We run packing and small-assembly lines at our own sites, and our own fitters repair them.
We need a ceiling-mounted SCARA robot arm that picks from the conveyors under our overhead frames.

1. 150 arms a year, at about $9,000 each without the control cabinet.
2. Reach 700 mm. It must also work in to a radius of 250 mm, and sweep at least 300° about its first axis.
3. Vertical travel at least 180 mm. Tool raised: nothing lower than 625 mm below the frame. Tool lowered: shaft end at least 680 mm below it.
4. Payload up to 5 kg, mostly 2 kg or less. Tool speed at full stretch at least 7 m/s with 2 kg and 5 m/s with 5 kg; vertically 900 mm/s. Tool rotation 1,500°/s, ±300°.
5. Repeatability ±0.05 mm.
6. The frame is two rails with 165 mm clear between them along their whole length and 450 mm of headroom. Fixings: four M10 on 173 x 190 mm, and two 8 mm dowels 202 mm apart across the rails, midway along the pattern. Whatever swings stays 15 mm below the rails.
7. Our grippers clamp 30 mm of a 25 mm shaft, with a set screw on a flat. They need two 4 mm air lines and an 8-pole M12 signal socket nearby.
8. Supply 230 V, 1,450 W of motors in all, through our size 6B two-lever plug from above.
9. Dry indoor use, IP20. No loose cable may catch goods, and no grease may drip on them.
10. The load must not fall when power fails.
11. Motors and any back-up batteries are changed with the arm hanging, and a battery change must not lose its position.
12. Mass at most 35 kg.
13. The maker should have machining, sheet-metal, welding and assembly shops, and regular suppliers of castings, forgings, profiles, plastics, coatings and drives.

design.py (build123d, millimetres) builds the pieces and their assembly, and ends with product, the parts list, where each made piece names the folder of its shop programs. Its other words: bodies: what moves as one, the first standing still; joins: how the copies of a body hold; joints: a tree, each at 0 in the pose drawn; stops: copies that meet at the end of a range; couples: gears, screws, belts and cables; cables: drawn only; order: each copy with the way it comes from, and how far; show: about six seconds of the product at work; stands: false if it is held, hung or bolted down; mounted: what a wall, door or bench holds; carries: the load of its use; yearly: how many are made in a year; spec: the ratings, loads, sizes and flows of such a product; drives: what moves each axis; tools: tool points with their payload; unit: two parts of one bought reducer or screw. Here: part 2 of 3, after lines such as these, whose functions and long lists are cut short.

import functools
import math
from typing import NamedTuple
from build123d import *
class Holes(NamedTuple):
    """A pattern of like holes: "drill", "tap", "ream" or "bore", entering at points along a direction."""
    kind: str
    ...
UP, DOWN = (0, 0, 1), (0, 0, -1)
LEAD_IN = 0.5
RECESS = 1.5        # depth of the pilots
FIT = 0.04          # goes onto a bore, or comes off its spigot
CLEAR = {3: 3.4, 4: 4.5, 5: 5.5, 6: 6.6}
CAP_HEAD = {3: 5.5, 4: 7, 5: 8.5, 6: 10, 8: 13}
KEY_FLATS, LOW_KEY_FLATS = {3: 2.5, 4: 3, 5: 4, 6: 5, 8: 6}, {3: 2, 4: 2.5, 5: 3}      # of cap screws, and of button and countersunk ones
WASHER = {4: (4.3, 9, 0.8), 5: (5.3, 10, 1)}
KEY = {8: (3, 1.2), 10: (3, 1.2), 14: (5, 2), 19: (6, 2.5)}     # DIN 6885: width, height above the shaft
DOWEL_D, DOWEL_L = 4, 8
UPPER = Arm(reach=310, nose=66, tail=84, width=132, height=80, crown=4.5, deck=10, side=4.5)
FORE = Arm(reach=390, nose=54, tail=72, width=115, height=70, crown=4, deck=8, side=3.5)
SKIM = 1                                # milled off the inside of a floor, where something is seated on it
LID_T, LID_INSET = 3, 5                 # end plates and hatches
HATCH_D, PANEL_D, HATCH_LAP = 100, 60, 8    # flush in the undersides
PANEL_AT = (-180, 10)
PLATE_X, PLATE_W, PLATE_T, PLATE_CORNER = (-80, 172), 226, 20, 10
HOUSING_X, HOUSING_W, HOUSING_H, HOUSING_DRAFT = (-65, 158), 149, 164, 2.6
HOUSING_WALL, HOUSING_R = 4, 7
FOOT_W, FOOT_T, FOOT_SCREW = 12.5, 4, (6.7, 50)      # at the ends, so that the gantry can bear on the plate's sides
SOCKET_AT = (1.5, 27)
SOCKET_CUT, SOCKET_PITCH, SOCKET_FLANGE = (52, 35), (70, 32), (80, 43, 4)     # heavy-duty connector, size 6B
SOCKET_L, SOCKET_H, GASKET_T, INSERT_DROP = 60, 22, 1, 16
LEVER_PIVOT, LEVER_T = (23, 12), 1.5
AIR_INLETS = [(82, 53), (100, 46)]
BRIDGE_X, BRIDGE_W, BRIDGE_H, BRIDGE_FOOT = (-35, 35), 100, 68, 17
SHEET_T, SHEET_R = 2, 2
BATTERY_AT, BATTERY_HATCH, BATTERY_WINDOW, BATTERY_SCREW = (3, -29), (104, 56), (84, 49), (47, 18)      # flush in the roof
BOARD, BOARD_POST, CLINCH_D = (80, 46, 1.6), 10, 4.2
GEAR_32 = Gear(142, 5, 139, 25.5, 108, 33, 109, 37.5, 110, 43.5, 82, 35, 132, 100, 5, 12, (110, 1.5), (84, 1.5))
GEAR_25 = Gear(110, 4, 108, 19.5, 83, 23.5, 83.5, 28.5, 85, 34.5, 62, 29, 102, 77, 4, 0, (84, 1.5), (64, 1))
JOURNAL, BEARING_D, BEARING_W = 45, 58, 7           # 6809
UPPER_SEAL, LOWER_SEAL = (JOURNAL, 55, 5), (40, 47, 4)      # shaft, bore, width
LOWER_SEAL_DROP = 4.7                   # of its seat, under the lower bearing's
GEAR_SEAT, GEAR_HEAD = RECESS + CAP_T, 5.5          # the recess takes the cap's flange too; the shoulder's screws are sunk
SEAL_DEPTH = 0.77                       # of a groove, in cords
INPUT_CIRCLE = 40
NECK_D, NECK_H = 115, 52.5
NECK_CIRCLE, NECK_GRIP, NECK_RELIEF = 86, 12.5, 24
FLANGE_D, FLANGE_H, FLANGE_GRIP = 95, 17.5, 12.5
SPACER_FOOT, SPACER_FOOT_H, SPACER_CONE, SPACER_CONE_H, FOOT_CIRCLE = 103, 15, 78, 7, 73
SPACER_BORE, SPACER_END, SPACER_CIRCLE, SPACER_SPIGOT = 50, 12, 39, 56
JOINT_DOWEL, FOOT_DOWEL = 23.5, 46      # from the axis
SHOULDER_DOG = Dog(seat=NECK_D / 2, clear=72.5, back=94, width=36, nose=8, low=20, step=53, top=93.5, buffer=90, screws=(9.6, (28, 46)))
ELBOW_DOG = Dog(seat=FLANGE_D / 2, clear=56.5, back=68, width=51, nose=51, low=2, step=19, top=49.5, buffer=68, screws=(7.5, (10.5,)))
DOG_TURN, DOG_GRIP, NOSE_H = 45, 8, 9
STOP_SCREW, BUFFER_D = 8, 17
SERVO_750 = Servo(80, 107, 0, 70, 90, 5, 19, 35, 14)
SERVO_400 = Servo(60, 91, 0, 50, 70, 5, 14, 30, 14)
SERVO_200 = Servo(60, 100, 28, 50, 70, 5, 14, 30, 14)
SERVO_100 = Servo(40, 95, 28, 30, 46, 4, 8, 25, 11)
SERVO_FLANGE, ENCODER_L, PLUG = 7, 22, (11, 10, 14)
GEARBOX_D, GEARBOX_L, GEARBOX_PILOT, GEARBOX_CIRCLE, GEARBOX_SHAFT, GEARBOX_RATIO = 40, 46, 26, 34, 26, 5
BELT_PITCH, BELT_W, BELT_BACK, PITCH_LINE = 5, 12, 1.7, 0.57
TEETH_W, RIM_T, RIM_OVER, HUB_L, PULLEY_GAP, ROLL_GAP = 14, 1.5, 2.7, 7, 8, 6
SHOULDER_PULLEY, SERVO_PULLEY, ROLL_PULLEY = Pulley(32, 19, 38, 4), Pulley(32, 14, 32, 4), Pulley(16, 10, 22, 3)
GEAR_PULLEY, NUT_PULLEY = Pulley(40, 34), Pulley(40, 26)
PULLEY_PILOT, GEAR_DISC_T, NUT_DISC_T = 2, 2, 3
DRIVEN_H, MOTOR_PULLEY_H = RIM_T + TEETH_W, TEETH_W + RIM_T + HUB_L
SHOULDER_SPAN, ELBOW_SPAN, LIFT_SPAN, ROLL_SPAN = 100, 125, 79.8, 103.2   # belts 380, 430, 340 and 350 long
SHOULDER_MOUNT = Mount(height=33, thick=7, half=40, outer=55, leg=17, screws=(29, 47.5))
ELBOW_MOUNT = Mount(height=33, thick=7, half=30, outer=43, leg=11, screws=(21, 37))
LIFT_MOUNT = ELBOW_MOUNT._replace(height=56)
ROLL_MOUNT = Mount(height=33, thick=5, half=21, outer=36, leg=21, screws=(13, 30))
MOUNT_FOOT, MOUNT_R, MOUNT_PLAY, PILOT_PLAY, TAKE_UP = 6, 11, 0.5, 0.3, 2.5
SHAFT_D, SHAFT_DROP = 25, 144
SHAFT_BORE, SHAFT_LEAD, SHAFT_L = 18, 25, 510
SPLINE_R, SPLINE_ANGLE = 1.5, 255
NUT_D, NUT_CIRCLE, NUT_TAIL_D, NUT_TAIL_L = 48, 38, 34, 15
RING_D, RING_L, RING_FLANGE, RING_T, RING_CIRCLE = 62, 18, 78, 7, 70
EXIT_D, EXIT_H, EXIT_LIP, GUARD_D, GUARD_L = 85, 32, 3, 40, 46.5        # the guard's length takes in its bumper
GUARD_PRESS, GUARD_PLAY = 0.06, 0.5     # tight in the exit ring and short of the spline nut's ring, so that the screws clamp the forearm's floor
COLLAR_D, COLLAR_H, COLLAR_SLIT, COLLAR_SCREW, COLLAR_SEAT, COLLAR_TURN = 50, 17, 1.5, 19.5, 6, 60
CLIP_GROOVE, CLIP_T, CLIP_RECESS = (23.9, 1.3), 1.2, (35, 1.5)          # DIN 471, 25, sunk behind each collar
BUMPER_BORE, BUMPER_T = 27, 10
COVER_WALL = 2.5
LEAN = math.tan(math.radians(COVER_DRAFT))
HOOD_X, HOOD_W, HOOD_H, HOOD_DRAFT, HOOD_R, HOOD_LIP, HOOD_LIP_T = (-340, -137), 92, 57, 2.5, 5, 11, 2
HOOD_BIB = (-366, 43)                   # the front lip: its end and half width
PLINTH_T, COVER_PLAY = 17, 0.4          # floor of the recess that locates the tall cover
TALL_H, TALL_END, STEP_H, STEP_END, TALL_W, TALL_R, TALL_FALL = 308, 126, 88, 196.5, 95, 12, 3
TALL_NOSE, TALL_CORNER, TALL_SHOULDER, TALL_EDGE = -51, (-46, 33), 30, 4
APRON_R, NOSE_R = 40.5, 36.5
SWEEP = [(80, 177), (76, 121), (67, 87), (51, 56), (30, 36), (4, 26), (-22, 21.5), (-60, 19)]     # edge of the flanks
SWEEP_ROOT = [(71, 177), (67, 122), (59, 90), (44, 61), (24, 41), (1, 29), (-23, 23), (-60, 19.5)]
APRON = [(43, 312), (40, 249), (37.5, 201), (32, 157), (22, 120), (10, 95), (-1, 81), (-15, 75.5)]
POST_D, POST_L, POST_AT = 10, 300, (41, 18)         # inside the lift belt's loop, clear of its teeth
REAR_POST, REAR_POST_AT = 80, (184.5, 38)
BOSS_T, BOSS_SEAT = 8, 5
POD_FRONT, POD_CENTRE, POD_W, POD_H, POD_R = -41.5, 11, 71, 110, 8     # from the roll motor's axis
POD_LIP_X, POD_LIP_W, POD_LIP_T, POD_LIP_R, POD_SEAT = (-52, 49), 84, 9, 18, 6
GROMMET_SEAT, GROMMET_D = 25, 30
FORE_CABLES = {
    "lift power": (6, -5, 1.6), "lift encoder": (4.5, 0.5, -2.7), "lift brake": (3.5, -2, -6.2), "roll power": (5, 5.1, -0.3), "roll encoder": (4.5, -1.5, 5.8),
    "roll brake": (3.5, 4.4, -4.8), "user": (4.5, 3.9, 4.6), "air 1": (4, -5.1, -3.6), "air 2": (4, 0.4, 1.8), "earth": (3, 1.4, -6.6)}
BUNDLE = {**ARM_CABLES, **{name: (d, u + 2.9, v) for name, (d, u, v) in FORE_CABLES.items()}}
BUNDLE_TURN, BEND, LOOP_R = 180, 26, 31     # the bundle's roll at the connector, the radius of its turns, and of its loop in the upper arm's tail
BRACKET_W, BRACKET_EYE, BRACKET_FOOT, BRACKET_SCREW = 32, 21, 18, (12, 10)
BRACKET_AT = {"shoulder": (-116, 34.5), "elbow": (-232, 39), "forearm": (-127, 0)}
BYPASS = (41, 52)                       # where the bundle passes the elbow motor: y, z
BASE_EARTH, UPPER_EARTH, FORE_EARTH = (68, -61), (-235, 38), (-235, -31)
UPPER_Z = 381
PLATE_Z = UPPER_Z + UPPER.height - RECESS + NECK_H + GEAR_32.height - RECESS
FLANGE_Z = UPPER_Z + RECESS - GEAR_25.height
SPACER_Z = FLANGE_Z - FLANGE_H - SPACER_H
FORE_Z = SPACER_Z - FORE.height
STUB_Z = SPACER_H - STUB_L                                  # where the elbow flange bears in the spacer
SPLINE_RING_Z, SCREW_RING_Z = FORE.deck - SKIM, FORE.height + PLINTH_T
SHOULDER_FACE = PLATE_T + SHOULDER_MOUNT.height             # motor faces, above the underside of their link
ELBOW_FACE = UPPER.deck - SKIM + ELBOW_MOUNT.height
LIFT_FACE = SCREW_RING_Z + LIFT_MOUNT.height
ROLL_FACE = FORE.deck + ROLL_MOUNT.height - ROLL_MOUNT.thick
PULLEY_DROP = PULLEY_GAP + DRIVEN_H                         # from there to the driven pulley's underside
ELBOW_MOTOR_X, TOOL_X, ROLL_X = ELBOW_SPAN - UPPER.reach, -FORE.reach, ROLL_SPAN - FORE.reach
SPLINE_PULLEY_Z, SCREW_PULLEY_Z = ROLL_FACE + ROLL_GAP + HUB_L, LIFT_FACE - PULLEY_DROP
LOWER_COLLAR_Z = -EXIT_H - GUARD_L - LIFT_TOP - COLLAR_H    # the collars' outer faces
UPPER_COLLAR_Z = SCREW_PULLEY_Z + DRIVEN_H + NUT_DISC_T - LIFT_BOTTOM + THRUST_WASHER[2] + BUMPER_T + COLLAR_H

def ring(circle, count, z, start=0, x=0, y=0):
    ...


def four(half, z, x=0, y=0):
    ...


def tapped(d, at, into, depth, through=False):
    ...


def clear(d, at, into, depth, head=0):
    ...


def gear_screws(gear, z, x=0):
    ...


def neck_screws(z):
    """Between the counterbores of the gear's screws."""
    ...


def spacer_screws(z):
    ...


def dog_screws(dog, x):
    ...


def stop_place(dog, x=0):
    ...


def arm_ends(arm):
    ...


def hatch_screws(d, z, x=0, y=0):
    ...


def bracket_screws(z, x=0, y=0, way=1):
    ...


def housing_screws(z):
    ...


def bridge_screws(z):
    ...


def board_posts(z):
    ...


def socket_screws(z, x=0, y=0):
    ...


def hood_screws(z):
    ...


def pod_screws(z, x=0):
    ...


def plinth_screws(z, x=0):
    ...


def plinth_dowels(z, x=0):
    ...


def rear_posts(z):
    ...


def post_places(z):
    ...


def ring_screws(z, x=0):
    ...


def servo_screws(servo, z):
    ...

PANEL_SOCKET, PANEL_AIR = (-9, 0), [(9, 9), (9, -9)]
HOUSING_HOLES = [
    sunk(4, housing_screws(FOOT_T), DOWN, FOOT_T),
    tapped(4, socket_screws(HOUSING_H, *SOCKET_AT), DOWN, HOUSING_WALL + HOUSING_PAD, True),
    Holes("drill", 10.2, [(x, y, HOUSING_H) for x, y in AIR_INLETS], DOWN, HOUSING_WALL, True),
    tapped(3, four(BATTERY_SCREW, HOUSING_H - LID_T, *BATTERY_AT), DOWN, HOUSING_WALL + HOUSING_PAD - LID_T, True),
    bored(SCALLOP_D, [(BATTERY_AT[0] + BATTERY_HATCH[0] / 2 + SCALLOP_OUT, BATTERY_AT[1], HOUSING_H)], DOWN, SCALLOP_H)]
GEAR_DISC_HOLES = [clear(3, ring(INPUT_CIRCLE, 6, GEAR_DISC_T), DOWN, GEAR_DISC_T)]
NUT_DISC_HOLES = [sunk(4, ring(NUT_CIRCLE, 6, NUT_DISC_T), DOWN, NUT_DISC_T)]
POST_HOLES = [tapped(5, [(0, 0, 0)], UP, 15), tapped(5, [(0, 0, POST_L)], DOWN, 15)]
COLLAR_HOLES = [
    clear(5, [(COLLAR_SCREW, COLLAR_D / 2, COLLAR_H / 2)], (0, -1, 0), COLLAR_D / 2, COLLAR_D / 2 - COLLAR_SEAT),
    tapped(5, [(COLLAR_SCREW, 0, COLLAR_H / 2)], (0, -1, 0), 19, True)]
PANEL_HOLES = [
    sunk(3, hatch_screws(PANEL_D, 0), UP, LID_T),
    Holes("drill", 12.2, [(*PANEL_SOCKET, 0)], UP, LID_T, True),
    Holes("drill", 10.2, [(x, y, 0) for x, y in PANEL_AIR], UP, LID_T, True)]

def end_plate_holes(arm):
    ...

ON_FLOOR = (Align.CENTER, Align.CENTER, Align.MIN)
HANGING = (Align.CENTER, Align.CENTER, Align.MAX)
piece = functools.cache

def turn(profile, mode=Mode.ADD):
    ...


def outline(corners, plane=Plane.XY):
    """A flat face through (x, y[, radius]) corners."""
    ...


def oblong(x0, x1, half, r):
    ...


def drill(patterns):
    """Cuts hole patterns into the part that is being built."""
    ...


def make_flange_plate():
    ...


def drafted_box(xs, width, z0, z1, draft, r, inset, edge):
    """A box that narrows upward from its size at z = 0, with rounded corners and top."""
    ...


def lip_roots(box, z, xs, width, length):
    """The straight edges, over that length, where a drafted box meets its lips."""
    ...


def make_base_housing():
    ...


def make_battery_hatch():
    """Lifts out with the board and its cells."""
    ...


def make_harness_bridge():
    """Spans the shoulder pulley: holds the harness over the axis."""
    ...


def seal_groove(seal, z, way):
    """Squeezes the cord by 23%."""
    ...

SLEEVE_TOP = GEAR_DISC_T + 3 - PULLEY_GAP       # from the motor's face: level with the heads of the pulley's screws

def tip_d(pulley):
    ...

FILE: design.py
def exit_sleeve_profile():
    ring_end, lip, end = SPLINE_RING_Z - RING_L, EXIT_LIP - EXIT_H, BUMPER_T - EXIT_H - GUARD_L
    seat, top, step, floor = RING_D + FIT + GUARD_PRESS, ring_end - GUARD_PLAY, ring_end - 3, ring_end - NUT_TAIL_L - 4
    return [(SHAFT_D + 1, end, LEAD_IN), (GUARD_D, end, 0.3), (GUARD_D, lip), (seat, lip, LEAD_IN), (seat, top, LEAD_IN), (NUT_D + 4, top, LEAD_IN),
            (NUT_D + 4, step), (NUT_TAIL_D + 1.5, step, LEAD_IN), (NUT_TAIL_D + 1.5, floor), (SHAFT_D + 1, floor, LEAD_IN)]


@piece
def make_exit_sleeve():
    """Guards the spline nut's tail, and carries the bumper that stops the shaft's rise. It is pressed into the warmed exit ring, down to the lip."""
    with BuildPart() as sleeve:
        turn(exit_sleeve_profile())
    return sleeve.part


def collar_profile():
    recess, depth = CLIP_RECESS
    return [(SHAFT_D, depth, 0.2), (recess, depth), (recess, 0, 0.3), (COLLAR_D, 0, 1), (COLLAR_D, COLLAR_H, 1), (SHAFT_D, COLLAR_H, LEAD_IN)]


@piece
def make_stop_collar():
    with BuildPart() as collar:
        turn(collar_profile())
        Box(COLLAR_D / 2, COLLAR_SLIT, COLLAR_H, align=(Align.MIN, Align.CENTER, Align.MIN), mode=Mode.SUBTRACT)
        drill(COLLAR_HOLES)
    return collar.part


@piece
def make_bumper():
    with BuildPart() as bumper:
        Cylinder(GUARD_D / 2, BUMPER_T, align=ON_FLOOR)
        Hole(BUMPER_BORE / 2)
    return bumper.part


@piece
def make_cover_post():
    with BuildPart() as post:
        Cylinder(POST_D / 2, POST_L, align=ON_FLOOR)
        drill(POST_HOLES)
    return post.part


# ================================================================ covers
# Each is a moulding: its outside, with the screw holes, less the room in it.


def shelled(outside, room):
    with BuildPart() as cover:
        add(outside)
        add(room, mode=Mode.SUBTRACT)
    return cover.part


def hood_outside():
    with BuildPart(mode=Mode.PRIVATE) as hood:
        add(drafted_box(HOOD_X, HOOD_W, 0, HOOD_H, HOOD_DRAFT, HOOD_R, 0, 3.5))
        extrude(outline(oblong(HOOD_X[0] + HOOD_R + 1, HOOD_X[1] - HOOD_R - 1, HOOD_W / 2 + HOOD_LIP, 3)), HOOD_LIP_T, taper=HOOD_DRAFT)
        extrude(outline(oblong(HOOD_BIB[0], HOOD_X[0] + 2 * HOOD_R, HOOD_BIB[1], 3)), HOOD_LIP_T, taper=HOOD_DRAFT)
        fillet(lip_roots(hood.part, HOOD_LIP_T, HOOD_X, HOOD_W, HOOD_W), 1)
        drill([clear(3, hood_screws(HOOD_LIP_T), DOWN, HOOD_LIP_T)])
    return hood.part


def hood_room():
    return drafted_box(HOOD_X, HOOD_W, 0, HOOD_H - COVER_WALL, HOOD_DRAFT, HOOD_R - 2, COVER_WALL, 1.2)


@piece
def make_elbow_cover():
    return shelled(hood_outside(), hood_room())


def drafted(plan, wall, *heights):
    """Lofts a plan that shrinks by the draft as it leaves the parting at z = 0."""
    loft([plan(wall + abs(z) * LEAN, Plane.XY.offset(z)) for z in heights], ruled=True)


def above(curve, wall, y):
    """All that lies in front of and above a sweeping edge of the tall cover, seen from the side."""
    points = [(x + wall, z - wall) for x, z in curve]
    (x0, z0), (x1, z1), top = points[0], points[-1], TALL_H + 20
    with BuildSketch(Plane.XZ.offset(-y)) as region:
        with BuildLine():
            Spline(points, tangents=[(-2 * LEAN, -1), (-1, 0)])
            Polyline((x1, z1), (-70, z1), (-70, top), (x0 + 2 * LEAN * (top - z0), top), (x0, z0))
        make_face()
    return region.sketch


def round_nose(radius, inset, plane):
    r = radius - inset
    with BuildSketch(plane) as plan:
        with BuildLine():
            ThreePointArc((0, r), (-r, 0), (0, -r))
            Polyline((0, -r), (TALL_END - 20, -r), (TALL_END - 20, r), (0, r))
        make_face()
    return plan.sketch


def tall_plan(corner_r, inset, plane):
    half, end, (x, y) = TALL_W / 2 - inset, STEP_END - inset, (TALL_CORNER[0] + inset, TALL_CORNER[1] - 0.7 * inset)
    with BuildSketch(plane) as plan:
        with BuildLine():
            ThreePointArc((x, y), (TALL_NOSE + inset, 0), (x, -y))
            for side in (1, -1):
                TangentArc((TALL_SHOULDER, side * half), (x, side * y), tangent=(-1, 0))
            FilletPolyline((TALL_SHOULDER, -half), (end, -half), (end, half), (TALL_SHOULDER, half), radius=corner_r)
        make_face()
        fillet(plan.vertices().sort_by(Axis.X)[:2], corner_r)
    return plan.sketch


def tall_body(wall=0):
    """Flanks that sweep down into a foot, an apron between them, and a round nose over the shaft; with a wall, the room inside."""
    top, step, r = TALL_H - wall, STEP_H - wall, TALL_R - wall
    back, end = TALL_END - wall, STEP_END - wall - (step - r) * LEAN
    with BuildPart(mode=Mode.PRIVATE) as apron:
        drafted(functools.partial(round_nose, APRON_R), wall, 10, TALL_H + 2)
        extrude(above(APRON, wall, 0), TALL_W, both=True, mode=Mode.SUBTRACT)
        drafted(functools.partial(round_nose, NOSE_R), wall, 10, TALL_H + 2)
    with BuildPart(mode=Mode.PRIVATE) as body:
        drafted(functools.partial(tall_plan, TALL_EDGE - wall), wall, 0, TALL_H + 2)
        edge, root = TALL_W / 2 - wall + 0.5, APRON_R - wall - 4
        loft([above(SWEEP, wall, -edge), above(SWEEP_ROOT, wall, -root), above(SWEEP_ROOT, wall, root), above(SWEEP, wall, edge)], ruled=True, mode=Mode.SUBTRACT)
        add(apron.part)
        side_view = [(-70, 0), (end + 5, 0), (end + 5, step - r), (end, step - r), (end, step, r - 0.1), (back - step * LEAN, step, 9 + wall), (back - top * LEAN, top, r),
                     (SWEEP[0][0] - 15, top), (-NOSE_R, top - TALL_FALL), (-70, top - TALL_FALL)]
        extrude(outline(side_view, Plane.XZ), TALL_W, both=True, mode=Mode.INTERSECT)
    return body.part


def tall_outside():
    with BuildPart(mode=Mode.PRIVATE) as body:
        add(tall_body())
        drill([Holes("drill", CLEAR[5], post_places(TALL_H) + rear_posts(STEP_H), DOWN, BOSS_T, True, (10.5, BOSS_SEAT))])
    return body.part


def tall_room():
    with BuildPart(mode=Mode.PRIVATE) as room:
        add(tall_body(COVER_WALL))
        with Locations(*post_places(POST_L - 3)):
            Cone(7.5, 7.8, BOSS_T + 3, align=ON_FLOOR, mode=Mode.SUBTRACT)
            Cone(POST_D / 2 + 0.6, POST_D / 2 + 0.2, 3, align=ON_FLOOR)
        with Locations(*rear_posts(REAR_POST)):
            Cone(7.5, 7.8, BOSS_T, align=ON_FLOOR, mode=Mode.SUBTRACT)
    return room.part


@piece
def make_tall_cover():
    """Drawn down into the plinth's recess by screws in two long posts and two short ones."""
    return shelled(tall_outside(), tall_room())


def pod_plan(corner_r, inset, plane):
    half, front = POD_W / 2 - inset, POD_FRONT + inset
    with BuildSketch(plane) as plan:
        with BuildLine():
            ThreePointArc((POD_CENTRE, -half), (POD_CENTRE + half, 0), (POD_CENTRE, half))
            FilletPolyline((POD_CENTRE, half), (front, half), (front, -half), (POD_CENTRE, -half), radius=corner_r)
        make_face()
    return plan.sketch


def pod_body(wall=0):
    with BuildPart(mode=Mode.PRIVATE) as body:
        drafted(functools.partial(pod_plan, POD_R - wall), wall, 0, wall - POD_H)
        fillet(body.edges().group_by(Axis.Z)[0], 4 - wall)
        extrude(outline(oblong(POD_LIP_X[0] + wall, POD_LIP_X[1] - wall, POD_LIP_W / 2 - wall, POD_LIP_R - wall)), POD_LIP_T - wall, dir=DOWN, taper=1)
    return body.part


def pod_outside():
    with BuildPart(mode=Mode.PRIVATE) as pod:
        add(pod_body())
        drill([clear(3, pod_screws(-POD_LIP_T), UP, POD_LIP_T, POD_SEAT)])
    return pod.part


def pod_room():
    with BuildPart(mode=Mode.PRIVATE) as room:
        add(pod_body(COVER_WALL))
        with Locations(*pod_screws(0)):
            Cone(5.3, 5.1, POD_LIP_T - COVER_WALL, align=HANGING, mode=Mode.SUBTRACT)
    return room.part


@piece
def make_motor_pod():
    return shelled(pod_outside(), pod_room())


# ================================================================ bought: strain wave gears and their bearings


def race(d, z):
    """The line of rollers or balls between two rings, going up."""
    return [(d, z - 3), (d + 6, z), (d, z + 3)]


@piece
def make_flexspline(gear):
    inner, cup, end = gear.hub_d - 1, gear.cup_d, LEAD_IN - gear.height
    with BuildPart() as hat:
        turn([(inner, 0), (gear.rim_d, 0, 0.3), (gear.rim_d, -gear.rim_h), (inner, -gear.rim_h), (inner, -2.6), (cup, -2.6), (cup, end), (cup - 1.2, end), (cup - 1.2, -2), (inner, -2)])
        seal_groove(gear.rim_seal, 0, -1)
        drill([clear(gear.screw, gear_screws(gear, 0), DOWN, gear.rim_h)])
    return hat.part


def fixed_threads(gear):
    return [tapped(gear.screw, gear_screws(gear, -gear.rim_h), DOWN, 13)]


@piece
def make_roller_outer_ring(gear):
    bore = gear.hub_d + 0.2
    with BuildPart() as outer:
        turn([(bore, -gear.ring_h), *race(bore, -(gear.rim_h + gear.ring_h) / 2), (bore, -gear.rim_h), (gear.ring_d, -gear.rim_h), (gear.ring_d, -gear.ring_h, 0.6)])
        drill(fixed_threads(gear))
    return outer.part


def output_threads(gear):
    return [tapped(gear.screw, ring(gear.output_circle, 16, -gear.hub_h), UP, 5 * gear.screw - 11)]


@piece
def make_roller_inner_ring(gear):
    top = -gear.rim_h - 1
    with BuildPart() as inner:
        turn([(gear.cup_d + 2, -gear.hub_h), (gear.hub_d, -gear.hub_h), *race(gear.hub_d, -(gear.rim_h + gear.ring_h) / 2), (gear.hub_d, top), (gear.cup_d + 2, top)])
        drill(output_threads(gear))
    return inner.part


@piece
def make_circular_spline(gear):
    bore = gear.cup_d + 0.3
    with BuildPart() as spline:
        turn([(bore, -gear.height), (gear.spline_d, -gear.height, LEAD_IN), (gear.spline_d, -gear.waist_h, 0.3), (gear.waist_d, -gear.waist_h),
              (gear.waist_d, -gear.hub_h), (bore, -gear.hub_h)])
        seal_groove(gear.output_seal, -gear.height, 1)
        drill([clear(gear.screw, ring(gear.output_circle, 16, -gear.hub_h), DOWN, gear.height - gear.hub_h)])
    return spline.part


def input_threads(face):
    return [tapped(3, ring(INPUT_CIRCLE, 6, face - PULLEY_DROP + PULLEY_PILOT - RECESS), DOWN, 11)]


@piece
def make_wave_generator(gear, face):
    """Cam and flexible bearing on a hollow shaft, which the gear's maker grinds to order: here for a motor face at that height."""
    low, high, top = -gear.height - LEAD_IN, gear.cap_rise, face - PULLEY_DROP + PULLEY_PILOT - RECESS
    cam, collar, tail, end = gear.cup_d - 1.4, JOURNAL + 4, LOWER_SEAL[0], low - BEARING_W - LOWER_SEAL_DROP - 0.3
    with BuildPart() as generator:
        turn([(gear.bore, end), (tail, end, LEAD_IN), (tail, low - BEARING_W), (JOURNAL, low - BEARING_W, LEAD_IN), (JOURNAL, low), (collar, low), (collar, low + 2),
              (cam, low + 2), (cam, -gear.hub_h), (collar, -gear.hub_h), (collar, high), (JOURNAL, high), (JOURNAL, top, LEAD_IN), (gear.bore, top)])
        drill(input_threads(face))
    return generator.part


def ball_track(d):
    return [(d, BEARING_W / 2 - 1), (d - 1.6, BEARING_W / 2), (d, BEARING_W / 2 + 1)]


@piece
def make_bearing_inner():
    bore, outside = JOURNAL - 0.01, JOURNAL + 4.2       # on a k5 journal
    with BuildPart() as inner:
        turn([(bore, 0, 0.3), (outside, 0, 0.3), *ball_track(outside), (outside, BEARING_W, 0.3), (bore, BEARING_W, 0.3)])
    return inner.part


@piece
def make_bearing_outer():
    """With its balls and shields."""
    with BuildPart() as outer:
        turn([(JOURNAL + 4.3, 0.3), (BEARING_D - 4, 0.3), (BEARING_D - 4, 0), (BEARING_D, 0, 0.3), (BEARING_D, BEARING_W, 0.3), (BEARING_D - 4, BEARING_W),
              (BEARING_D - 4, BEARING_W - 0.3), (JOURNAL + 4.3, BEARING_W - 0.3), *reversed(ball_track(JOURNAL + 4.3))])
    return outer.part


@piece
def make_ring(bore, outside, thick):
    """A shim, a washer or a buffer's sleeve."""
    with BuildPart() as plain:
        Cylinder(outside / 2, thick, align=ON_FLOOR)
        Hole(bore / 2)
    return plain.part


@piece
def make_lip_seal(shaft, bore, width):
    """Open toward the grease at z = 0."""
    with BuildPart() as seal:
        turn([(bore + 0.25, 0), (bore + 0.25, width, 0.3), (shaft + 1, width), (shaft, 1.5), (shaft, 1), (shaft + 3, 0.5), (shaft + 3.5, width - 1.2),
              (bore - 2.5, width - 1.2), (bore - 2.5, 0)])
    return seal.part


@piece
def make_o_ring(bore, cord):
    with BuildPart() as seal:
        Torus((bore + cord) / 2, cord / 2)
    return seal.part


# ================================================================ bought: servos, gearbox, belts
# A servo's face is at z = 0, its shaft points to +z and its plugs lie on the +x side.


def plug_places(servo):
    """Middle of each socket's foot."""
    stator_end = ENCODER_L + servo.brake - servo.length
    return {"power": (servo.frame / 2, -servo.plug_y, stator_end + 10), "brake": (servo.frame / 2, 0, stator_end - servo.brake / 2),
            "encoder": (servo.frame / 2, servo.plug_y, ENCODER_L / 2 + 1 - servo.length)}


def keyed_socket(mode=Mode.ADD, pinch=0):
    """On the plane x = 0, with one corner cut so that the plug fits one way."""
    extrude(outline([(pinch - 3, -5), (3 - pinch, -5), (3 - pinch, 3), (1, 5), (pinch - 3, 5)], Plane.YZ), 5, dir=(1, 0, 0), mode=mode)


def servo_section(servo, z0, z1, socket):
    """A length of the square body, relieved at the corners for the screws."""
    with BuildPart(mode=Mode.PRIVATE) as boss:
        keyed_socket()
    with BuildPart(mode=Mode.PRIVATE) as body:
        with BuildSketch(Plane.XY.offset(z0)):
            Rectangle(servo.frame, servo.frame)
            with PolarLocations(servo.circle / 2 + 10, 4, 45):
                SlotCenterToCenter(20, CAP_HEAD[servo.screw] + 1.5, mode=Mode.SUBTRACT)
        extrude(amount=z1 - z0)
        with Locations(plug_places(servo)[socket]):
            add(boss.part)
    return body.part


def rotor_profile(servo, gap):
    back, drum = ENCODER_L + servo.brake - servo.length + 7, 0.5 * servo.frame + 2 * gap
    return [(0, servo.shaft_l), (servo.shaft + gap / 5, servo.shaft_l), (servo.shaft + gap / 5, -10 + gap), (drum, -10 + gap), (drum, back - gap),
            (servo.shaft + gap / 5, back - gap), (servo.shaft + gap / 5, back - 6 - gap), (0, back - 6 - gap)]


@piece
def make_stator(servo):
    with BuildPart() as stator:
        add(servo_section(servo, ENCODER_L + servo.brake - servo.length, -SERVO_FLANGE, "power"))
        with BuildSketch():
            RectangleRounded(servo.frame, servo.frame, servo.frame / 12)
        extrude(amount=-SERVO_FLANGE)
        Cylinder(servo.pilot / 2, 2.5, align=ON_FLOOR)
        turn(rotor_profile(servo, 0.5), Mode.SUBTRACT)
        drill([clear(servo.screw, servo_screws(servo, 0), DOWN, SERVO_FLANGE)])
    return stator.part


def add_key(shaft, length):
    width, proud = KEY[shaft]
    with BuildSketch(Plane.YZ) as key:
        with Locations((0, length / 2 + 3)):
            SlotOverall(length - 8, width, rotation=90)
    extrude(key.sketch, shaft / 2 + proud)


@piece
def make_rotor(servo):
    with BuildPart() as rotor:
        turn(rotor_profile(servo, 0))
        add_key(servo.shaft, servo.shaft_l)
    return rotor.part


@piece
def make_brake(servo):
    return servo_section(servo, ENCODER_L - servo.length, ENCODER_L + servo.brake - servo.length, "brake")


@piece
def make_encoder(servo):
    with BuildPart() as cap:
        add(servo_section(servo, -servo.length, ENCODER_L - servo.length, "encoder"))
        turn([(servo.frame - 8, -servo.length), (2 * servo.frame, -servo.length), (2 * servo.frame, 4 - servo.length), (servo.frame, 4 - servo.length)], Mode.SUBTRACT)
    return cap.part


@piece
def make_servo_plug():
    with BuildPart() as plug:
        Box(*PLUG, align=(Align.MIN, Align.CENTER, Align.CENTER))
        fillet(plug.edges().filter_by(Axis.Z), 1.5)
        with Locations((PLUG[0] / 2 + 0.5, 0, PLUG[2] / 2)):
            Cylinder(4.2, 4, align=ON_FLOOR)
        keyed_socket(Mode.SUBTRACT, pinch=0.03)
    return plug.part


GEARBOX_THREADS = [tapped(4, ring(GEARBOX_CIRCLE, 4, 0, 45), DOWN, 7), tapped(4, servo_screws(SERVO_100, -GEARBOX_L), UP, 8)]


def carrier_profile(gap):
    shaft = ROLL_PULLEY.bore + gap / 5
    return [(0, GEARBOX_SHAFT), (shaft, GEARBOX_SHAFT), (shaft, -12 + gap), (26 + 2 * gap, -12 + gap), (26 + 2 * gap, -18 - gap), (0, -18 - gap)]


def sun_profile(gap):
    return [(0, -18.5), (18 + 2 * gap, -18.5), (18 + 2 * gap, 4 - GEARBOX_L - gap), (0, 4 - GEARBOX_L - gap)]


@piece
def make_gearbox_case():
    with BuildPart() as case:
        Cylinder(GEARBOX_D / 2, GEARBOX_L, align=HANGING)
        Cylinder(GEARBOX_PILOT / 2, 2, align=ON_FLOOR)
        with BuildSketch(Plane.XY.offset(-GEARBOX_L)):
            RectangleRounded(GEARBOX_D + 2, GEARBOX_D + 2, 3)
        extrude(amount=16)
        turn(carrier_profile(0.5), Mode.SUBTRACT)
        turn(sun_profile(0.5), Mode.SUBTRACT)
        drill([Holes("bore", SERVO_100.pilot, [(0, 0, -GEARBOX_L)], UP, 2.8), Holes("bore", 12, [(0, 0, -GEARBOX_L)], UP, 4), *GEARBOX_THREADS])
    return case.part


@piece
def make_gearbox_carrier():
    with BuildPart() as carrier:
        turn(carrier_profile(0))
        add_key(ROLL_PULLEY.bore, GEARBOX_SHAFT)
    return carrier.part


def keyed_bore(shaft, z, depth):
    width, proud = KEY[shaft]
    with Locations((0, 0, z)):
        Cylinder(shaft / 2, depth, align=ON_FLOOR, mode=Mode.SUBTRACT)
        Box(shaft / 2 + proud + 0.2, width, depth, align=(Align.MIN, Align.CENTER, Align.MIN), mode=Mode.SUBTRACT)


@piece
def make_gearbox_sun():
    """With the keyed hub that takes the motor's shaft."""
    with BuildPart() as sun:
        turn(sun_profile(0))
        keyed_bore(SERVO_100.shaft, -GEARBOX_L, SERVO_100.shaft_l + 0.5)
    return sun.part


@piece
def make_belt(driver, span):
    """Round a driven pulley at the origin and the driver on +x."""
    # Only the belt's back is drawn, without its teeth
    with BuildPart() as belt:
        for back, mode in ((BELT_BACK, Mode.ADD), (0, Mode.SUBTRACT)):
            big, small = tip_d(GEAR_PULLEY) / 2 + back, tip_d(driver) / 2 + back
            lean = (big - small) / span
            a, b = Vector(lean, math.sqrt(1 - lean ** 2)) * big, Vector(lean, math.sqrt(1 - lean ** 2)) * small + Vector(span, 0)
            with BuildSketch():
                with BuildLine():
                    ThreePointArc(a, (-big, 0), (a.X, -a.Y))
                    Line((a.X, -a.Y), (b.X, -b.Y))
                    ThreePointArc((b.X, -b.Y), (span + small, 0), b)
                    Line(b, a)
                make_face()
            extrude(amount=BELT_W / 2, both=True, mode=mode)
    return belt.part


# ================================================================ bought: ball screw spline
# The nuts are measured from the underside of their bearing ring's flange.


def spline_tracks(radius, z, length, mode):
    with BuildSketch(Plane.XY.offset(z)) as tracks:
        with PolarLocations(SHAFT_D / 2 + 0.3, 3, SPLINE_ANGLE):
            Circle(radius)
    extrude(tracks.sketch, length, mode=mode)


@piece
def make_tool_shaft():
    # The screw's helical ball track is left out
    with BuildPart() as shaft:
        turn([(SHAFT_BORE, 0, LEAD_IN), (SHAFT_D, 0, 1), (SHAFT_D, SHAFT_L, 1), (SHAFT_BORE, SHAFT_L, LEAD_IN)])
        spline_tracks(SPLINE_R, 0, SHAFT_L, Mode.SUBTRACT)
        for collar, way in ((LOWER_COLLAR_Z, 1), (UPPER_COLLAR_Z, -1)):       # circlip grooves
            near = SHAFT_DROP + collar + way * CLIP_RECESS[1]
            far = near - way * CLIP_GROOVE[1]
            turn([(CLIP_GROOVE[0], near), (COLLAR_D, near), (COLLAR_D, far), (CLIP_GROOVE[0], far)], Mode.SUBTRACT)
        with Locations(Rot(0, 0, SPLINE_ANGLE + 180) * Pos(SHAFT_D / 2, 0, 16)):     # flat for the tool's set screw
            Box(2, SHAFT_D, 12, mode=Mode.SUBTRACT)
    return shaft.part


@piece
def make_circlip():
    groove = CLIP_GROOVE[0] / 2
    with BuildPart() as clip:
        with BuildSketch():
            with Locations((-0.6, 0)):
                Circle(groove + 2.4)
            with Locations(*[(groove + 1.8, y) for y in (-3.4, 3.4)]):
                Circle(2.4)
                Circle(1, mode=Mode.SUBTRACT)
            Circle(groove, mode=Mode.SUBTRACT)
            Rectangle(2 * groove, 2.4, align=(Align.MIN, Align.CENTER), mode=Mode.SUBTRACT)
        extrude(amount=CLIP_T)
    return clip.part


@piece
def make_nut_ring():
    bore = NUT_D + 0.2
    with BuildPart() as outer:
        turn([(bore, -RING_L), *race(bore, -11), *race(bore, 0), (bore, RING_T), (RING_FLANGE, RING_T, LEAD_IN), (RING_FLANGE, 0, LEAD_IN), (RING_D, 0), (RING_D, -RING_L, LEAD_IN)])
        drill([clear(4, ring_screws(RING_T), DOWN, RING_T)])
    return outer.part


SCREW_NUT_END = SCREW_PULLEY_Z + PULLEY_PILOT - SCREW_RING_Z
SPLINE_NUT_END = SPLINE_PULLEY_Z + PULLEY_PILOT - SPLINE_RING_Z
SCREW_NUT_THREADS = [tapped(4, ring(NUT_CIRCLE, 6, SCREW_NUT_END), DOWN, 10)]
SPLINE_NUT_THREADS = [tapped(4, ring(NUT_CIRCLE, 6, SPLINE_NUT_END), DOWN, 10)]


@piece
def make_screw_nut():
    bore = SHAFT_D + 0.1
    with BuildPart() as nut:
        turn([(bore, -RING_L, LEAD_IN), (NUT_D, -RING_L, LEAD_IN), *race(NUT_D, -11), *race(NUT_D, 0), (NUT_D, SCREW_NUT_END, LEAD_IN), (bore, SCREW_NUT_END, LEAD_IN)])
        drill(SCREW_NUT_THREADS)
    return nut.part


@piece
def make_spline_nut():
    bore, under = SHAFT_D + 0.1, -RING_L - 2
    end = under - NUT_TAIL_L
    with BuildPart() as nut:
        turn([(bore, end, LEAD_IN), (NUT_TAIL_D, end, LEAD_IN), (NUT_TAIL_D, under), (NUT_D, under), *race(NUT_D, -11), *race(NUT_D, 0), (NUT_D, SPLINE_NUT_END, LEAD_IN),
              (bore, SPLINE_NUT_END, LEAD_IN)])
        spline_tracks(SPLINE_R - 0.05, end + 5, SPLINE_NUT_END - end - 10, Mode.ADD)     # the rows of balls
        drill(SPLINE_NUT_THREADS)
    return nut.part


# ================================================================ bought: connector, fittings, fasteners


@piece
def make_connector_gasket():
    with BuildPart() as gasket:
        with BuildSketch():
            RectangleRounded(*SOCKET_FLANGE)
            RectangleRounded(*SOCKET_CUT, 3.5, mode=Mode.SUBTRACT)
        extrude(amount=GASKET_T)
        drill([clear(4, socket_screws(0), UP, GASKET_T)])
    return gasket.part


@piece
def make_connector_housing():
    with BuildPart() as housing:
        with BuildSketch(Plane.XY.offset(GASKET_T)):
            RectangleRounded(*SOCKET_FLANGE)
        extrude(amount=4)
        with BuildSketch(Plane.XY.offset(GASKET_T)):
            RectangleRounded(SOCKET_L, SOCKET_FLANGE[1], 4)
        extrude(amount=SOCKET_H - GASKET_T)
        with Locations(*[(x, 0, LEVER_PIVOT[1]) for x in (LEVER_PIVOT[0], -LEVER_PIVOT[0])]):
            Cylinder(2.5, SOCKET_FLANGE[1] + 7, rotation=(90, 0, 0))
        with Locations(*[(x, 0, 13) for x in (-10, -5, 0, 5, 10)]):      # ribs
            Box(2, SOCKET_FLANGE[1] + 2.5, 16)
        with BuildSketch():
            RectangleRounded(*SOCKET_CUT, 3.5)
        extrude(amount=SOCKET_H, mode=Mode.SUBTRACT)
        drill([clear(4, socket_screws(GASKET_T), UP, 4)])
    return housing.part


@piece
def make_connector_insert():
    with BuildPart() as insert:
        with BuildSketch(Plane.XY.offset(-INSERT_DROP)):
            RectangleRounded(SOCKET_CUT[0] - 6, SOCKET_CUT[1] - 2, 2)
        extrude(amount=INSERT_DROP + SOCKET_H)
        with BuildSketch(Plane.XY.offset(8)):
            RectangleRounded(*SOCKET_CUT, 3.5)
        extrude(amount=3)
        with BuildSketch(Plane.XY.offset(SOCKET_H)):
            with Locations((-13, 0)), GridLocations(6, 7, 3, 4):        # power
                Circle(2)
            with Locations((10, 0)), GridLocations(3.6, 4.4, 6, 6):     # signals
                Circle(1)
        extrude(amount=-8, mode=Mode.SUBTRACT)
    return insert.part


@piece
def make_connector_lever():
    hook = [(18, 7, 3), (34, 8, 5), (43, 9, 2), (43, 18, 2), (35, 21, 6), (31, 29, 6), (25, 38, 3), (18, 38, 2), (18, 33, 2), (23, 31, 2), (23, 27, 2), (18, 23, 3)]
    inside = SOCKET_FLANGE[1] / 2 + 0.5
    with BuildPart() as lever:
        extrude(outline(hook, Plane.XZ), inside + LEVER_T, both=True)
        with Locations((9, 0, 20)):
            Box(61, 2 * inside, 40, mode=Mode.SUBTRACT)
        with Locations((LEVER_PIVOT[0], 0, LEVER_PIVOT[1])):
            Cylinder(2.5, 60, rotation=(90, 0, 0), mode=Mode.SUBTRACT)
    return lever.part


FITTING_L, LOCK_NUT_T = 14, 3


@piece
def make_bulkhead(thread, bore):
    """A push-in air union or a signal socket: its hexagon bears on z = 0."""
    with BuildPart() as fitting:
        with BuildSketch():
            RegularPolygon(thread / 2 + 1.5, 6, major_radius=False)
        extrude(amount=3.5)
        Cylinder(thread / 2 - 0.5, 6, align=ON_FLOOR)
        Cylinder(thread / 2, FITTING_L, align=HANGING)
        Cylinder(bore / 2, 12 if bore > 4 else 2 * FITTING_L, mode=Mode.SUBTRACT)
    return fitting.part


@piece
def make_lock_nut(thread):
    with BuildPart() as nut:
        with BuildSketch():
            RegularPolygon(thread / 2 + 1.5, 6, major_radius=False)
            Circle(thread / 2, mode=Mode.SUBTRACT)
        extrude(amount=LOCK_NUT_T)
    return nut.part

@piece
def make_clinch_nut():
    with BuildPart() as nut:
        turn([(3, -0.9), (CLINCH_D, -0.9), (CLINCH_D, 0), (6.3, 0), (6.3, 1.5), (3, 1.5)])
    return nut.part


def grommet(cables):
    """Grips each cable in a hole of its own; the sheet lies about z = 0."""
    t = SHEET_T / 2
    with BuildPart() as body:
        turn([(0, -t - 2), (GROMMET_D, -t - 2, 0.6), (GROMMET_D, -t), (GROMMET_SEAT + 0.6, -t), (GROMMET_SEAT + 0.6, t), (GROMMET_D, t), (GROMMET_D, t + 2, 0.6), (0, t + 2)])
        for d, u, v in cables.values():
            with Locations((u, v, t + 2)):
                Hole(d / 2 - 0.1)
    return body.part


@piece
def make_grommet():
    return grommet(BUNDLE)


@piece
def make_elbow_grommet():
    return grommet(FORE_CABLES)


@piece
def make_shaft_plug():
    with BuildPart() as plug:
        ribs = [corner for z in (-2, -6) for corner in ((SHAFT_BORE - 0.6, z), (SHAFT_BORE + 0.5, z), (SHAFT_BORE + 0.5, z - 1), (SHAFT_BORE - 0.6, z - 3))]
        turn([(0, 1.5), (SHAFT_D - 3, 1.5, 0.5), (SHAFT_D - 3, 0), (SHAFT_BORE - 0.6, 0), *ribs, (SHAFT_BORE - 3, -9), (SHAFT_BORE - 3, 0), (0, 0)])
    return plug.part


@piece
def make_lock_washer():
    with BuildPart() as washer:
        Cylinder(4, LOCK_T, align=ON_FLOOR)
        Hole(2.15)
    return washer.part


LUG_T, LUG_L, LOCK_T = 0.8, 15, 0.5


@piece
def make_earth_lug():
    with BuildPart() as lug:
        Cylinder(4, LUG_T, align=ON_FLOOR)
        Box(LUG_L, 4, LUG_T, align=(Align.MIN, Align.CENTER, Align.MIN))
        with Locations((LUG_L - 4, 0, 2.4)):
            Cylinder(2.2, 8, rotation=(0, 90, 0))
        Hole(2.15)
    return lug.part


STUD_L, POST_THREAD = 7, 10


@piece
def make_standoff(length):
    with BuildPart() as post:
        with BuildSketch():
            RegularPolygon(4, 6, major_radius=False)
        extrude(amount=length)
        Cylinder(2.5, STUD_L, align=HANGING)
        drill([tapped(5, [(0, 0, length)], DOWN, POST_THREAD)])
    return post.part


@piece
def make_board_post():
    with BuildPart() as post:
        Cylinder(CLINCH_D / 2, BOARD_POST, align=ON_FLOOR)
        Hole(1.5)
    return post.part


@piece
def make_screw(standard, d, length):
    """ISO 4762 cap, 7380 button, 10642 countersunk or 4026 set screw."""
    tip = [(0, -length), (d, -length, 0.12 * d)]
    head, key, top = {
        4762: ([(d, 0), (CAP_HEAD[d], 0), (CAP_HEAD[d], d, 0.1 * d)], KEY_FLATS[d], d),
        7380: ([(d, 0), (1.9 * d, 0), (1.9 * d, 0.08 * d), (1.55 * d, 0.33 * d), (0.9 * d, 0.55 * d)], LOW_KEY_FLATS.get(d), 0.55 * d),
        10642: ([(d, -0.62 * d), (2.24 * d, 0)], LOW_KEY_FLATS.get(d), 0),
        4026: ([(d, 0)], d / 2, 0)}[standard]
    with BuildPart() as screw:
        turn(tip + head + [(0, top)])
        with BuildSketch(Plane.XY.offset(top)):
            RegularPolygon(key / 2, 6, major_radius=False)
        extrude(amount=-(0.55 if standard == 4762 else 0.42) * d, mode=Mode.SUBTRACT)
    return screw.part


@piece
def make_dowel():
    with BuildPart() as dowel:
        turn([(0, 0), (DOWEL_D, 0, 0.4), (DOWEL_D, DOWEL_L, 0.4), (0, DOWEL_L)])
    return dowel.part


# ================================================================ places

FLIP, FLIP_X = Rot(180, 0, 0), Rot(0, 180, 0)
ON_PLATE = Pos(0, 0, PLATE_Z)
ON_BASE = ON_PLATE * Pos(0, 0, PLATE_T)
ON_SOCKET = ON_BASE * Pos(*SOCKET_AT, HOUSING_H)
ON_SHOULDER = ON_PLATE * Pos(0, 0, RECESS)
ON_NECK = Pos(0, 0, UPPER_Z + UPPER.height - RECESS)
ON_UPPER = Pos(0, 0, UPPER_Z)
ON_ELBOW = Pos(-UPPER.reach, 0, UPPER_Z + RECESS)
ON_FLANGE = Pos(-UPPER.reach, 0, FLANGE_Z - FLANGE_H)
ON_SPACER = Pos(-UPPER.reach, 0, SPACER_Z)
ON_FORE = Pos(-UPPER.reach, 0, FORE_Z)
ON_TOOL = ON_FORE * Pos(TOOL_X, 0, 0)
ON_PLINTH = ON_TOOL * Pos(0, 0, FORE.height)
ON_SCREW_RING, ON_SPLINE_RING = ON_TOOL * Pos(0, 0, SCREW_RING_Z), ON_TOOL * Pos(0, 0, SPLINE_RING_Z)
ON_PANEL = ON_FORE * Pos(*PANEL_AT, 0)
ON_BATTERY_HATCH = ON_BASE * Pos(*BATTERY_AT, HOUSING_H - LID_T)
ON_BOARD = ON_BATTERY_HATCH * Pos(0, 0, LID_T - BOARD_POST) * FLIP
ON_SHOULDER_MOTOR = ON_PLATE * Pos(SHOULDER_SPAN, 0, SHOULDER_FACE) * FLIP_X
ON_ELBOW_MOTOR = ON_UPPER * Pos(ELBOW_MOTOR_X, 0, ELBOW_FACE) * FLIP
ON_LIFT_MOTOR = ON_TOOL * Pos(LIFT_SPAN, 0, LIFT_FACE) * FLIP
ON_GEARBOX = ON_FORE * Pos(ROLL_X, 0, ROLL_FACE)
ON_ROLL_MOTOR = ON_GEARBOX * Pos(0, 0, -GEARBOX_L)
ON_SHOULDER_MOUNT, ON_ELBOW_MOUNT = ON_BASE * Pos(SHOULDER_SPAN, 0, 0), ON_UPPER * Pos(ELBOW_MOTOR_X, 0, UPPER.deck - SKIM)
ON_LIFT_MOUNT, ON_ROLL_MOUNT = ON_SCREW_RING * Pos(LIFT_SPAN, 0, 0), ON_FORE * Pos(ROLL_X, 0, FORE.deck)
MOUNTS = [(ON_SHOULDER_MOUNT, SHOULDER_MOUNT), (ON_ELBOW_MOUNT, ELBOW_MOUNT), (ON_LIFT_MOUNT, LIFT_MOUNT)]
GEARS = [(ON_SHOULDER, GEAR_32), (ON_ELBOW, GEAR_25)]
ON_UPPER_BEARINGS = [frame * Pos(0, 0, gear.cap_rise) for frame, gear in GEARS]
ON_LOWER_BEARINGS = [frame * Pos(0, 0, -gear.height - LEAD_IN - BEARING_W) for frame, gear in GEARS]
ON_BEARINGS = [p for pair in zip(ON_UPPER_BEARINGS, ON_LOWER_BEARINGS) for p in pair]
ON_MOTOR_PULLEYS = [servo * Pos(0, 0, PULLEY_GAP) for servo in (ON_SHOULDER_MOTOR, ON_ELBOW_MOTOR, ON_LIFT_MOTOR)]
ON_ROLL_PULLEY = ON_GEARBOX * Pos(0, 0, ROLL_GAP + MOTOR_PULLEY_H) * FLIP
ON_GEAR_PULLEYS = [ON_PLATE * Pos(0, 0, SHOULDER_FACE - PULLEY_DROP), ON_ELBOW * Pos(0, 0, ELBOW_FACE - PULLEY_DROP - RECESS)]
ON_NUT_PULLEYS = [ON_TOOL * Pos(0, 0, z) for z in (SCREW_PULLEY_Z, SPLINE_PULLEY_Z)]
ON_BELT, ON_DISC = Pos(0, 0, RIM_T + TEETH_W / 2), Pos(0, 0, DRIVEN_H)        # from a driven pulley
ON_DOGS = [frame * Rot(0, 0, DOG_TURN) for frame in (ON_NECK, ON_FLANGE)]
ON_STOPS = [ON_PLATE * Pos(stop_place(SHOULDER_DOG)) * FLIP, ON_UPPER * Pos(stop_place(ELBOW_DOG, -UPPER.reach)) * FLIP]
ON_COLLARS = [ON_TOOL * Pos(0, 0, LOWER_COLLAR_Z) * Rot(0, 0, COLLAR_TURN), ON_TOOL * Pos(0, 0, UPPER_COLLAR_Z) * Rot(0, 0, COLLAR_TURN) * FLIP]
ON_BUMPERS = [ON_TOOL * Pos(0, 0, -EXIT_H - GUARD_L), ON_COLLARS[1] * Pos(0, 0, COLLAR_H)]
ON_BRACKETS = [frame * Pos(*BRACKET_AT[name], arm.height - arm.deck) * FLIP_X
               for name, frame, arm in (("shoulder", ON_UPPER, UPPER), ("elbow", ON_UPPER, UPPER), ("forearm", ON_FORE, FORE))]
ON_HATCHES = [ON_UPPER, ON_FORE]
ON_LUGS = [ON_BASE * Pos(*BASE_EARTH, 0), ON_FORE * Pos(*FORE_EARTH, FORE.deck), ON_UPPER * Pos(*UPPER_EARTH, UPPER.height)]
PLUGS = [(ON_SHOULDER_MOTOR, SERVO_750, "power"), (ON_SHOULDER_MOTOR, SERVO_750, "encoder"), (ON_ELBOW_MOTOR, SERVO_400, "power"), (ON_ELBOW_MOTOR, SERVO_400, "encoder"),
         (ON_LIFT_MOTOR, SERVO_200, "power"), (ON_LIFT_MOTOR, SERVO_200, "encoder"), (ON_LIFT_MOTOR, SERVO_200, "brake"),
         (ON_ROLL_MOTOR, SERVO_100, "power"), (ON_ROLL_MOTOR, SERVO_100, "encoder"), (ON_ROLL_MOTOR, SERVO_100, "brake")]
ON_PLUGS = [motor * Pos(plug_places(servo)[lead]) for motor, servo, lead in PLUGS]

# The harness's middle line, as stations: body, place, heading. Each run but the shoulder motor's ends in a grommet.
INWARD, OUTWARD, GRIP = (1, 0, 0), (-1, 0, 0), 5
FRAMES = {"base": ON_BASE, "upper arm": ON_UPPER, "forearm": ON_FORE}


def heading(angle):
    return math.cos(math.radians(angle)), math.sin(math.radians(angle)), 0


def stations(body, *marks):
    return [(body, FRAMES[body].position + Vector(at), Vector(way).normalized()) for at, way in marks]


def gripped(body, at, way):
    return stations(body, *[(Vector(at) + Vector(way) * step, way) for step in (-GRIP, GRIP)])


def in_bracket(body, name, level):
    x, y = BRACKET_AT[name]
    return gripped(body, (x - SHEET_T / 2, y, level), OUTWARD)


def hairpin(x, y, top, bottom):
    return [((x, y, top), INWARD), ((x + BEND, y, top - BEND), DOWN), *[((x + BEND, y, bottom + BEND), DOWN)] * (top - bottom > 2 * BEND), ((x, y, bottom), OUTWARD)]


def sections(route):
    """Body and plane across the bundle at each station; each plane is the one before, turned by the bend between them."""
    planes, along, across = [], Vector(DOWN), Vector(heading(BUNDLE_TURN))
    for body, at, way in route:
        if along.cross(way).length > 1e-6:
            across = across.rotate(Axis((0, 0, 0), along.cross(way)), along.get_angle(way))
        planes.append((body, Plane(at, x_dir=across, z_dir=way)))
        along = way
    return planes


INSERT_Z = HOUSING_H - INSERT_DROP
HAIRPIN_Z, UPPER_LEVEL, FORE_LEVEL = INSERT_Z - BEND, UPPER.height - UPPER.deck - BRACKET_EYE, FORE.height - FORE.deck - BRACKET_EYE
LOOP_START = Vector(heading(-45)) * BEND + Vector(0, 0, UPPER_LEVEL)
LOOP_CENTRE = LOOP_START + Vector(heading(45)) * LOOP_R
# A service loop each side of the shoulder motor lets the wired housing rise 170 and be laid aside.
BASE_RUN = stations("base", ((8, 30, INSERT_Z), DOWN), ((31, 43, HAIRPIN_Z), heading(30)), ((66, 53, HAIRPIN_Z), INWARD), *hairpin(108, 53, HAIRPIN_Z, 50),
                    ((84, 53, 50), OUTWARD), ((52, 47, 74), (-0.55, -0.25, 0.8)), ((19, 18, BRIDGE_H + GRIP + BEND), heading(224))
                    ) + gripped("base", (0, 0, BRIDGE_H - SHEET_T / 2), DOWN)
MOTOR_RUN = stations("base", ((-13, 20, INSERT_Z), DOWN), ((-4, -4, HAIRPIN_Z), heading(-70)), ((50, -57, HAIRPIN_Z), INWARD), *hairpin(108, -57, HAIRPIN_Z, 62),
                     ((76, -57, 62), OUTWARD))
# Down the shoulder's sleeve and round a loop in the arm's tail: 500 free for 170 degrees.
SHOULDER_RUN = BASE_RUN + stations("upper arm", ((0, 0, UPPER_LEVEL + BEND), DOWN), (LOOP_START, heading(-45)),
                                   *[(LOOP_CENTRE + Vector(heading(a - 90)) * LOOP_R, heading(a)) for a in (30, 105, 180)]) + in_bracket("upper arm", "shoulder", UPPER_LEVEL)
ARM_RUN = SHOULDER_RUN + stations("upper arm", *[((ELBOW_MOTOR_X + x, *BYPASS), OUTWARD) for x in (20, -15)]) + in_bracket("upper arm", "elbow", UPPER_LEVEL)
# In an arch over the elbow's pulley, down the spacer and in a bow along the forearm: 460 free for 145 degrees.
ELBOW_RUN = ARM_RUN + stations("upper arm", (Vector(heading(30)) * BEND + Vector(-UPPER.reach, 0, ELBOW_FACE + SLEEVE_TOP + BEND), heading(210)),
                               ((-UPPER.reach, 0, ELBOW_FACE + SLEEVE_TOP), DOWN)
                               ) + stations("forearm", ((0, 0, FORE_LEVEL + BEND), DOWN), (Vector(heading(215)) * BEND + Vector(0, 0, FORE_LEVEL), heading(215)),
                                            ((-60, -26, FORE_LEVEL), OUTWARD)) + in_bracket("forearm", "forearm", FORE_LEVEL)
ON_GROMMETS = [sections(route)[-1][1].offset(-GRIP).location for route in (BASE_RUN, SHOULDER_RUN, ARM_RUN, ELBOW_RUN)]


def on_ends(frame, arm):
    return [frame * Plane((x, 0, 0), x_dir=(0, way, 0), z_dir=(way, 0, 0)).location for x, way in zip(arm_ends(arm), (-1, 1))]


def on_set_screw(place, pulley, length):
    """Its tip bears on the key."""
    return place * Pos(pulley.bore / 2 + KEY[pulley.bore][1] + length, 0, TEETH_W + RIM_T + HUB_L / 2) * Rot(0, 90, 0)


def down(frame, points):
    """Places for screws that are driven down the frame's z axis."""
    return [frame * Pos(p) for p in points]


def up(frame, points):
    return [frame * Pos(p) * FLIP for p in points]


# Name: standard, thread, length, places. Every screw in metal but the earth screws is set with medium thread locker.
SCREWS = {
    "Shoulder gear screw": (4762, 5, 30, down(ON_PLATE, gear_screws(GEAR_32, PLATE_T - GEAR_HEAD))),
    "Neck screw": (4762, 5, 35, up(ON_NECK, ring(GEAR_32.output_circle, 16, NECK_H - NECK_GRIP))),
    "Upper arm screw": (4762, 6, 25, up(ON_UPPER, neck_screws(UPPER.height - UPPER.deck))),
    "Elbow gear screw": (4762, 4, 25, down(ON_UPPER, gear_screws(GEAR_25, UPPER.deck + WASHER[4][2], -UPPER.reach))),
    "Flange screw": (4762, 4, 30, up(ON_FLANGE, ring(GEAR_25.output_circle, 16, FLANGE_H - FLANGE_GRIP))),
    "Spacer screw": (4762, 6, 25, up(ON_SPACER, spacer_screws(STUB_Z - SPACER_END))),
    "Forearm screw": (4762, 5, 20, up(ON_FORE, ring(FOOT_CIRCLE, 16, FORE.height - FORE.deck))),
    "Dog screw": (4762, 6, 20, [frame * Pos(p) * Rot(0, 90, 0) for frame, dog in zip(ON_DOGS, (SHOULDER_DOG, ELBOW_DOG)) for p in dog_screws(dog, dog.seat + DOG_GRIP)]),
    "Stop screw": (4762, STOP_SCREW, 12, ON_STOPS),
    "Gear pulley screw": (4762, 3, 25, [p for pulley in ON_GEAR_PULLEYS for p in down(pulley * ON_DISC, GEAR_DISC_HOLES[0].at)]),
    "Nut pulley screw": (10642, 4, 25, [p for pulley in ON_NUT_PULLEYS for p in down(pulley * ON_DISC, NUT_DISC_HOLES[0].at)]),
    "Shoulder motor screw": (4762, 5, 14, up(ON_SHOULDER_MOTOR, servo_screws(SERVO_750, -SERVO_FLANGE))),
    "Motor screw": (4762, 5, 14, [p for motor in (ON_ELBOW_MOTOR, ON_LIFT_MOTOR) for p in up(motor, servo_screws(SERVO_400, -SERVO_FLANGE))]),
    "Roll motor screw": (4762, 4, 12, up(ON_ROLL_MOTOR, servo_screws(SERVO_100, -SERVO_FLANGE))),
    "Gearbox screw": (10642, 4, 10, down(ON_GEARBOX, ring(GEARBOX_CIRCLE, 4, ROLL_MOUNT.thick, 45))),
    "Mount screw": (4762, 5, 16, [p for frame, mount in MOUNTS for p in down(frame, four(mount.screws, MOUNT_FOOT + WASHER[5][2]))]),
    "Roll mount screw": (4762, 4, 16, up(ON_ROLL_MOUNT, four(ROLL_MOUNT.screws, -FORE.deck - WASHER[4][2]))),
    "Set screw": (4026, 4, 6, [on_set_screw(p, pulley, 6) for p, pulley in zip(ON_MOTOR_PULLEYS, (SHOULDER_PULLEY, SERVO_PULLEY, SERVO_PULLEY))]),
    "Roll set screw": (4026, 3, 4, [on_set_screw(ON_ROLL_PULLEY, ROLL_PULLEY, 4)]),
    "Screw ring screw": (4762, 4, 16, down(ON_SCREW_RING, ring_screws(RING_T))),
    "Spline ring screw": (4762, 4, 25, down(ON_SPLINE_RING, ring_screws(RING_T))),
    "Collar screw": (4762, 5, 16, [collar * Pos(COLLAR_SCREW, COLLAR_SEAT, COLLAR_H / 2) * Rot(-90, 0, 0) for collar in ON_COLLARS]),
    "Plinth screw": (4762, 4, 20, down(ON_PLINTH, plinth_screws(PLINTH_T - 5))),
    "Post screw": (4762, 5, 25, up(ON_PLINTH, post_places(6))),
    "Tall cover screw": (7380, 5, 12, down(ON_SCREW_RING, post_places(TALL_H - BOSS_SEAT) + rear_posts(STEP_H - BOSS_SEAT))),
    "Pod screw": (4762, 3, 10, up(ON_FORE, pod_screws(POD_SEAT - POD_LIP_T, ROLL_X))),
    "Elbow cover screw": (7380, 3, 8, down(ON_UPPER, hood_screws(UPPER.height + HOOD_LIP_T))),
    "End plate screw": (10642, 3, 8, [p for frame, arm in ((ON_UPPER, UPPER), (ON_FORE, FORE)) for end in on_ends(frame, arm) for p in down(end, end_plate_holes(arm)[0].at)]),
    "Hatch screw": (10642, 3, 8, [p for hatch in ON_HATCHES for p in up(hatch, hatch_screws(HATCH_D, 0))] + up(ON_PANEL, hatch_screws(PANEL_D, 0))),
    "Roof bracket screw": (10642, 3, 16, [p for bracket, arm in zip(ON_BRACKETS, (UPPER, UPPER, FORE)) for p in up(bracket, bracket_screws(-arm.deck))]),
    "Bridge screw": (4762, 4, 10, down(ON_BASE, bridge_screws(SHEET_T))),
    "Battery hatch screw": (10642, 3, 8, down(ON_BATTERY_HATCH, four(BATTERY_SCREW, LID_T))),
    "Board screw": (4762, 3, 6, down(ON_BOARD, board_posts(BOARD[2]))),
    "Earth screw": (4762, 4, 8, [lug * Pos(0, 0, LUG_T + LOCK_T) for lug in ON_LUGS]),
    "Housing screw": (10642, 4, 12, down(ON_BASE, housing_screws(FOOT_T))),
    "Connector screw": (4762, 4, 12, down(ON_SOCKET, socket_screws(GASKET_T + 4))),
}
ON_DOWELS = [ON_NECK * Pos(JOINT_DOWEL, 0, 0), ON_SPACER * Pos(JOINT_DOWEL, 0, STUB_Z), ON_SPACER * Pos(FOOT_DOWEL, 0, 0), *down(ON_PLINTH, plinth_dowels(0))]


def screws(name):
    *size, places = SCREWS[name]
    return [place * make_screw(*size) for place in places]


def washers(d, *names):
    return [place * Pos(0, 0, -WASHER[d][2]) * make_ring(*WASHER[d]) for name in names for place in SCREWS[name][3]]


def seated(seal, z, way):
    """An O-ring on the floor of its groove in the face at z."""
    return Pos(0, 0, z + way * (SEAL_DEPTH - 0.5) * seal[1])


if __name__ == "__main__":
    assembly = Compound(children=[
        # Base
        ON_PLATE * make_flange_plate(),  # Flange plate-1
        ON_BASE * make_base_housing(),  # Base housing-1
        ON_SOCKET * make_connector_gasket(),  # Connector gasket-1
        ON_SOCKET * make_connector_housing(),  # Connector housing-1
        ON_SOCKET * make_connector_insert(),  # Connector insert-1
        *[ON_SOCKET * Rot(0, 0, a) * make_connector_lever() for a in (0, 180)],  # Connector lever
        *[p * make_bulkhead(10, 4) for p in down(ON_BASE, HOUSING_HOLES[2].at) + up(ON_PANEL, PANEL_HOLES[2].at)],  # Air union
        ON_BASE * make_harness_bridge(),  # Harness bridge-1
        *[p * make_lock_nut(10) for p in up(ON_BASE, [(*at, HOUSING_H - HOUSING_WALL) for at in AIR_INLETS]) + down(ON_PANEL, [(*at, LID_T) for at in PANEL_AIR])],  # Union nut
        ON_BATTERY_HATCH * make_battery_hatch(),  # Battery hatch-1
